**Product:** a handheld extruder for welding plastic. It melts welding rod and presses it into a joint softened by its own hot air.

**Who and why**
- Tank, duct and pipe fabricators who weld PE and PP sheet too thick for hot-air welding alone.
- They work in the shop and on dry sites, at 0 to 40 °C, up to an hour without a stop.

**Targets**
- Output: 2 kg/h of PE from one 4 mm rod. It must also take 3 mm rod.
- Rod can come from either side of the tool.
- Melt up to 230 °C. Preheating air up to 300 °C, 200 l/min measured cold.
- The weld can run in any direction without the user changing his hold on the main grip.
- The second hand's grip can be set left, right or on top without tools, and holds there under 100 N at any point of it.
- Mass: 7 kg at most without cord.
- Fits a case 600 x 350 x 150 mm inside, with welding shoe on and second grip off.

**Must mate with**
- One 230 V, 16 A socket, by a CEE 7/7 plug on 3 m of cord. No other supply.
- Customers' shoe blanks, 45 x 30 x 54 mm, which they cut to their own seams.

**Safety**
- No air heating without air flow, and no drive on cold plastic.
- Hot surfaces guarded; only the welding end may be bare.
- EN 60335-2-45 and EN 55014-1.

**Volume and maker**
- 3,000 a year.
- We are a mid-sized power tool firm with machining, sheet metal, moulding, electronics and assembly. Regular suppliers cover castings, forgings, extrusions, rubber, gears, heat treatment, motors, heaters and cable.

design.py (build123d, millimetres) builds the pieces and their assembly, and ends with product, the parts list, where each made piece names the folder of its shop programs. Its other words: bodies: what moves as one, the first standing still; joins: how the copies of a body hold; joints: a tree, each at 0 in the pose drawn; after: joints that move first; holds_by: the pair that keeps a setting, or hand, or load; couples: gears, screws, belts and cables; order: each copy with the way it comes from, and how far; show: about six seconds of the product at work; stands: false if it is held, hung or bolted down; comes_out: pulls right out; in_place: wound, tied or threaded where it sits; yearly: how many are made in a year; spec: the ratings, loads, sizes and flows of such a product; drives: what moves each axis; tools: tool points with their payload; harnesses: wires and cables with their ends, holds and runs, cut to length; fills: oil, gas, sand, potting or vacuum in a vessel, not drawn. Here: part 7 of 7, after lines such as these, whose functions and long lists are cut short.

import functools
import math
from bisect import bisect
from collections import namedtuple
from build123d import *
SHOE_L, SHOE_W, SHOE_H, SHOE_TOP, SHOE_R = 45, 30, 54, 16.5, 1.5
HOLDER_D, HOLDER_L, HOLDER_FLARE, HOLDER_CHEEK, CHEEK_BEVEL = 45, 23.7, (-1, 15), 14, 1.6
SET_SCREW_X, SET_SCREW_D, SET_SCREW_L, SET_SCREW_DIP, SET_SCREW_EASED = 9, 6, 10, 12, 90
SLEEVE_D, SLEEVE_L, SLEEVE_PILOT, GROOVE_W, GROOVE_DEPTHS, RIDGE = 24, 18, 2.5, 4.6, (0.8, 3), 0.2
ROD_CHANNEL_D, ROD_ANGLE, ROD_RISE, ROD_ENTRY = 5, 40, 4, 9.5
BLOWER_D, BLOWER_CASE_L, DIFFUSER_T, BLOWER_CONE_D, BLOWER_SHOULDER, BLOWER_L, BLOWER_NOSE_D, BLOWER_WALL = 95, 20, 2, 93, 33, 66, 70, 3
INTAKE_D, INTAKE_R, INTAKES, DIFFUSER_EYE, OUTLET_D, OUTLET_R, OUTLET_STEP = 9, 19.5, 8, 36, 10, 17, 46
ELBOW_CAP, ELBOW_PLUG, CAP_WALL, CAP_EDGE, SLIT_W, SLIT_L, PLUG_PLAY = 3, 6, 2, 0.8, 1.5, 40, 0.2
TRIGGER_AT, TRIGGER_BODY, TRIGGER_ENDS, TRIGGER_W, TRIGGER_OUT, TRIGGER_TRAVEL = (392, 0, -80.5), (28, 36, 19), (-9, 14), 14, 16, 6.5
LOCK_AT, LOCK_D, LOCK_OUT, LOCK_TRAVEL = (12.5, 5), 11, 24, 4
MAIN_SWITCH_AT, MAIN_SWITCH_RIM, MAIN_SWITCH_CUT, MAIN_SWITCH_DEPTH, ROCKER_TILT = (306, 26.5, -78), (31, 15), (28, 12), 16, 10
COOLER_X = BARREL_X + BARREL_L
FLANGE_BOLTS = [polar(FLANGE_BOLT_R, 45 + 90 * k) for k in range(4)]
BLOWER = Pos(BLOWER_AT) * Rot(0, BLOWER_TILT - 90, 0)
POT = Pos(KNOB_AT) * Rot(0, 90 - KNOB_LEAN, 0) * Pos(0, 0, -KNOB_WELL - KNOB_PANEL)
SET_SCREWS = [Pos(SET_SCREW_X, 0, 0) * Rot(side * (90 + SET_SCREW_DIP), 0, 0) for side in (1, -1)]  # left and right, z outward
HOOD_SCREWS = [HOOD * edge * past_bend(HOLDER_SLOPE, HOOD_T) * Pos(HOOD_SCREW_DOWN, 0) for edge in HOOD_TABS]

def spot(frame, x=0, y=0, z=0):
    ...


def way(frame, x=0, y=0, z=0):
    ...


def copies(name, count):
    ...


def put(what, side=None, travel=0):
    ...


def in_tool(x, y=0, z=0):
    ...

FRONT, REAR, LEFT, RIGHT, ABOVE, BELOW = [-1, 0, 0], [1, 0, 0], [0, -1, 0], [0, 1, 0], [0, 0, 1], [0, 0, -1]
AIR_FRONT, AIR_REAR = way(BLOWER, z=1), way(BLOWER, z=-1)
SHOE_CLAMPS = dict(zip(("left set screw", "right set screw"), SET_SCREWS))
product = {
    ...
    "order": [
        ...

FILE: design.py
        {"group": "air unit", "steps": [
            put("Blower case-1"),
            put(["Blower motor-1", "Blower motor shaft-1"], AIR_REAR, 50),
            put(copies("Blower motor screw", 2), AIR_FRONT, 50),
            put("Impeller-1", AIR_FRONT, 45),
            put("Impeller spacer-1", AIR_FRONT, 35),
            put("Diffuser-1", AIR_FRONT, 35),
            put("Impeller-2", AIR_FRONT, 25),
            put("Impeller washer-1", AIR_FRONT, 15),
            put("Impeller nut-1", AIR_FRONT, 15),
            put("Impeller cover-1", AIR_FRONT, 25),
            {"group": "cone", "steps": [put("Blower cone-1"), *[put(name, AIR_REAR, 170) for name in copies("Air sensor", 2)], put([*copies("Contact sleeve", 3), "Thermal cut-out-1"], AIR_FRONT, 25)]},  # wired while it is open
            put("@cone", AIR_FRONT, 30),
            put(copies("Blower screw", 2), AIR_REAR, 80),
            put(["Air element-1", "Element prongs-1"], AIR_FRONT, 135),
            put("Heater gasket-1", AIR_FRONT, 125),
            put("Mica tube-1", AIR_FRONT, 125),
            {"group": "heater tube", "steps": [put("Heater flange-1"), put("Earth pin-1", AIR_FRONT, 15), put("Heater tube-1", AIR_FRONT, 15), put("Heater guard-1", AIR_FRONT, 125)]},
            put("@heater tube", AIR_FRONT, 125),
            *[{"put": [f"Flange screw-{k + 1}"], "path": [way(BLOWER, z=17), way(BLOWER, 2 * x, 2 * y)]} for k, (x, y) in enumerate(FLANGE_BOLTS)],
            put("Element stop ring-1", AIR_FRONT, 20),
            put("Tube clamp-1", AIR_FRONT, 15),
            put("Clamp screw-1", LEFT, 70),
            put("Clamp nut-1", RIGHT, 55),
        ]},
        {"put": ["@air unit"], "path": [way(BLOWER, z=-ELBOW_PLUG - 0.5), way(BLOWER, x=-150)]},
        put("Air guide-1", LEFT, 45),
        put("Air guide-2", RIGHT, 45),
        {"group": "right shell", "steps": [
            put("Right shell-1"),
            put("Right grip skin-1", RIGHT, 60),  # moulded on
            put(["Main switch-1", "Main switch rocker-1"], RIGHT, 60),
            {"group": "board", "steps": [
                put("Heat sink-1"),
                put(copies("Triac", 3), LEFT, 15),
                put(copies("Triac screw", 3), LEFT, 20),
                {"group": "board stack", "steps": [
                    put("Power board-1"),
                    put(["Triac terminal-1", "Stacking header-1"], ABOVE, 25),
                    put(copies("Standoff", 3), ABOVE, 25),
                    put(copies("Standoff screw", 6)[::2], BELOW, 15),
                    put("Control board-1", ABOVE, 20),
                    put(copies("Standoff screw", 6)[1::2], ABOVE, 20),
                ]},
                put("@board stack", LEFT, 30),  # the triacs' legs slide into their terminal
                put(copies("Heat sink screw", 2), BELOW, 55),
                *[put(f"{name}-3", ABOVE, 25) for name in ("Earth terminal", "Earth lock washer", "Earth screw")],
            ]},
            put("@board", LEFT, 60),
            put(["Trigger switch-1", "Trigger-1", "Lock button-1"], LEFT, 60),
            put("Blower driver-1", LEFT, 60),
            put("Safety relay-1", LEFT, 60),
            {"group": "potentiometer", "steps": [put(["Potentiometer-1", "Potentiometer shaft-1"]), put("Potentiometer washer-1", way(POT, z=1), 20)]},
            put("@potentiometer", LEFT, 60),
        ]},
        put("@right shell", RIGHT, 130),
        # The terminals' screws and the control board's sockets are reached through the keypad's opening, so the display comes last.
        *[put(name, LEFT, 50) for name in ("Earth terminal-4", "Earth terminal-2", "Earth lock washer-2", "Earth screw-2")],
        put(["Plug-1", "Plug contacts-1"], ABOVE, 30),  # comes moulded on the cord, which goes in with the bend guard
        put("Bend guard-1", LEFT, 60),
        *[put(f"{name}-1", LEFT, 50) for name in ("Earth terminal", "Earth lock washer", "Earth screw", "Cord clamp")],
        put(copies("Cord clamp screw", 2), LEFT, 60),
        {"group": "display", "steps": [put("Display frame-1"), put("Display-1", BELOW, 15), put(copies("Display screw", 4), BELOW, 15), put("Display window-1", ABOVE, 10), put("Keypad-1", ABOVE, 10)]},
        put("@display", LEFT, 70),
        {"group": "left shell", "steps": [put("Left shell-1"), put("Left grip skin-1", LEFT, 60)]},  # moulded on
        put("@left shell", LEFT, 70),
        put([*copies("Long shell screw", 2), "Rear shell screw-1", *copies("Shell screw", 2)], LEFT, 95),
        put(copies("Nose screw", 2), FRONT, 60),
        put(copies("Blower mounting screw", 2), AIR_REAR, 100),
        *[{"put": [name], "path": [way(POT, z=20), [0, -70, 0]]} for name in ("Potentiometer nut-1", "Air knob-1")],
        put("Side panel-1", LEFT, 20),
        put("Panel screw-1", LEFT, 25),
        {"group": "shoe", "steps": [
            put("Shoe holder-1"),
            {"group": "shoe blank", "steps": [put("Shoe-1"), put(copies("Shoe insert", 2), REAR, 20)]},
            put("@shoe blank", FRONT, 25),
            put(copies("Shoe screw", 2), REAR, 45),
            put("Preheat hood-1", ABOVE, 20),
            *[put(f"Hood screw-{k + 1}", way(place, z=1), 20) for k, place in enumerate(HOOD_SCREWS)],
        ]},
        put("@shoe", FRONT, 45),
        *[put(name, way(place, z=1), 55) for name, place in zip(copies("Holder set screw", 2), SET_SCREWS)],
        {"group": "side handle", "steps": [put("Handle stud-1"), put("Side handle-1", LEFT, 35)]},  # moulded on
        put("@side handle", LEFT, 30),
    ],
    "show": [
        {"move": {"handle twist": 360, **dict.fromkeys(SHOE_CLAMPS, SET_SCREW_EASED)}, "seconds": 0.4},
        {"move": {"handle swing": -135, "shoe": 180}, "seconds": 1.2},
        {"move": {"handle swing": 0, "shoe": 360}, "seconds": 1.2},
        {"move": {"handle twist": 0, **dict.fromkeys(SHOE_CLAMPS, 0), "main switch": 2 * ROCKER_TILT}, "seconds": 0.4},
        {"move": {"air knob": 200, "blower": 720}, "seconds": 0.6},
        {"move": {"trigger": TRIGGER_TRAVEL, "blower": 1080}, "seconds": 0.3, "steady": True},
        {"move": {"lock button": LOCK_TRAVEL, "screw": 90, "blower": 1440}, "seconds": 0.3, "steady": True},
        {"move": {"screw": 720, "blower": 3960}, "seconds": 2.1, "steady": True},
    ],
    "spec": {
        "grams": 5900,  # without cord, with grease
        "volts": 230,
        "watts": 3000,
        "hot": {"Coil heater-1": 260, "Air element-1": 350},
        "work": [{"drive": "armature", "by": "motor", "out": "screw", "newtons": 13000, "rated": 190}],  # N mm
        "loads": [{"joint": "screw", "newton_metres": 13}, {"in": "Barrel-1", "bar": 100}],
        "mates": [["Gear housing-1", "housing seat 6003"], ["Output shaft-1", "shaft seat 6003"], ["Barrel-1", "M18x1.5"], ["Plug-1", "CEE 7/7"]],
        "flows": [
            {"of": "air", "bar": 0.03, "in": spot(BLOWER, INTAKE_R, 0, BLOWER_WALL / 2), "out": in_tool(2 - HOLDER_CHEEK, 0, 23), "bore": 5},
            {"of": "polyethylene melt", "bar": 100, "in": in_tool(COOLER_X + SLEEVE_L + 1, -ROD_ENTRY - 1), "out": in_tool(2 - SHOE_L), "bore": 1},
        ],
    },
}
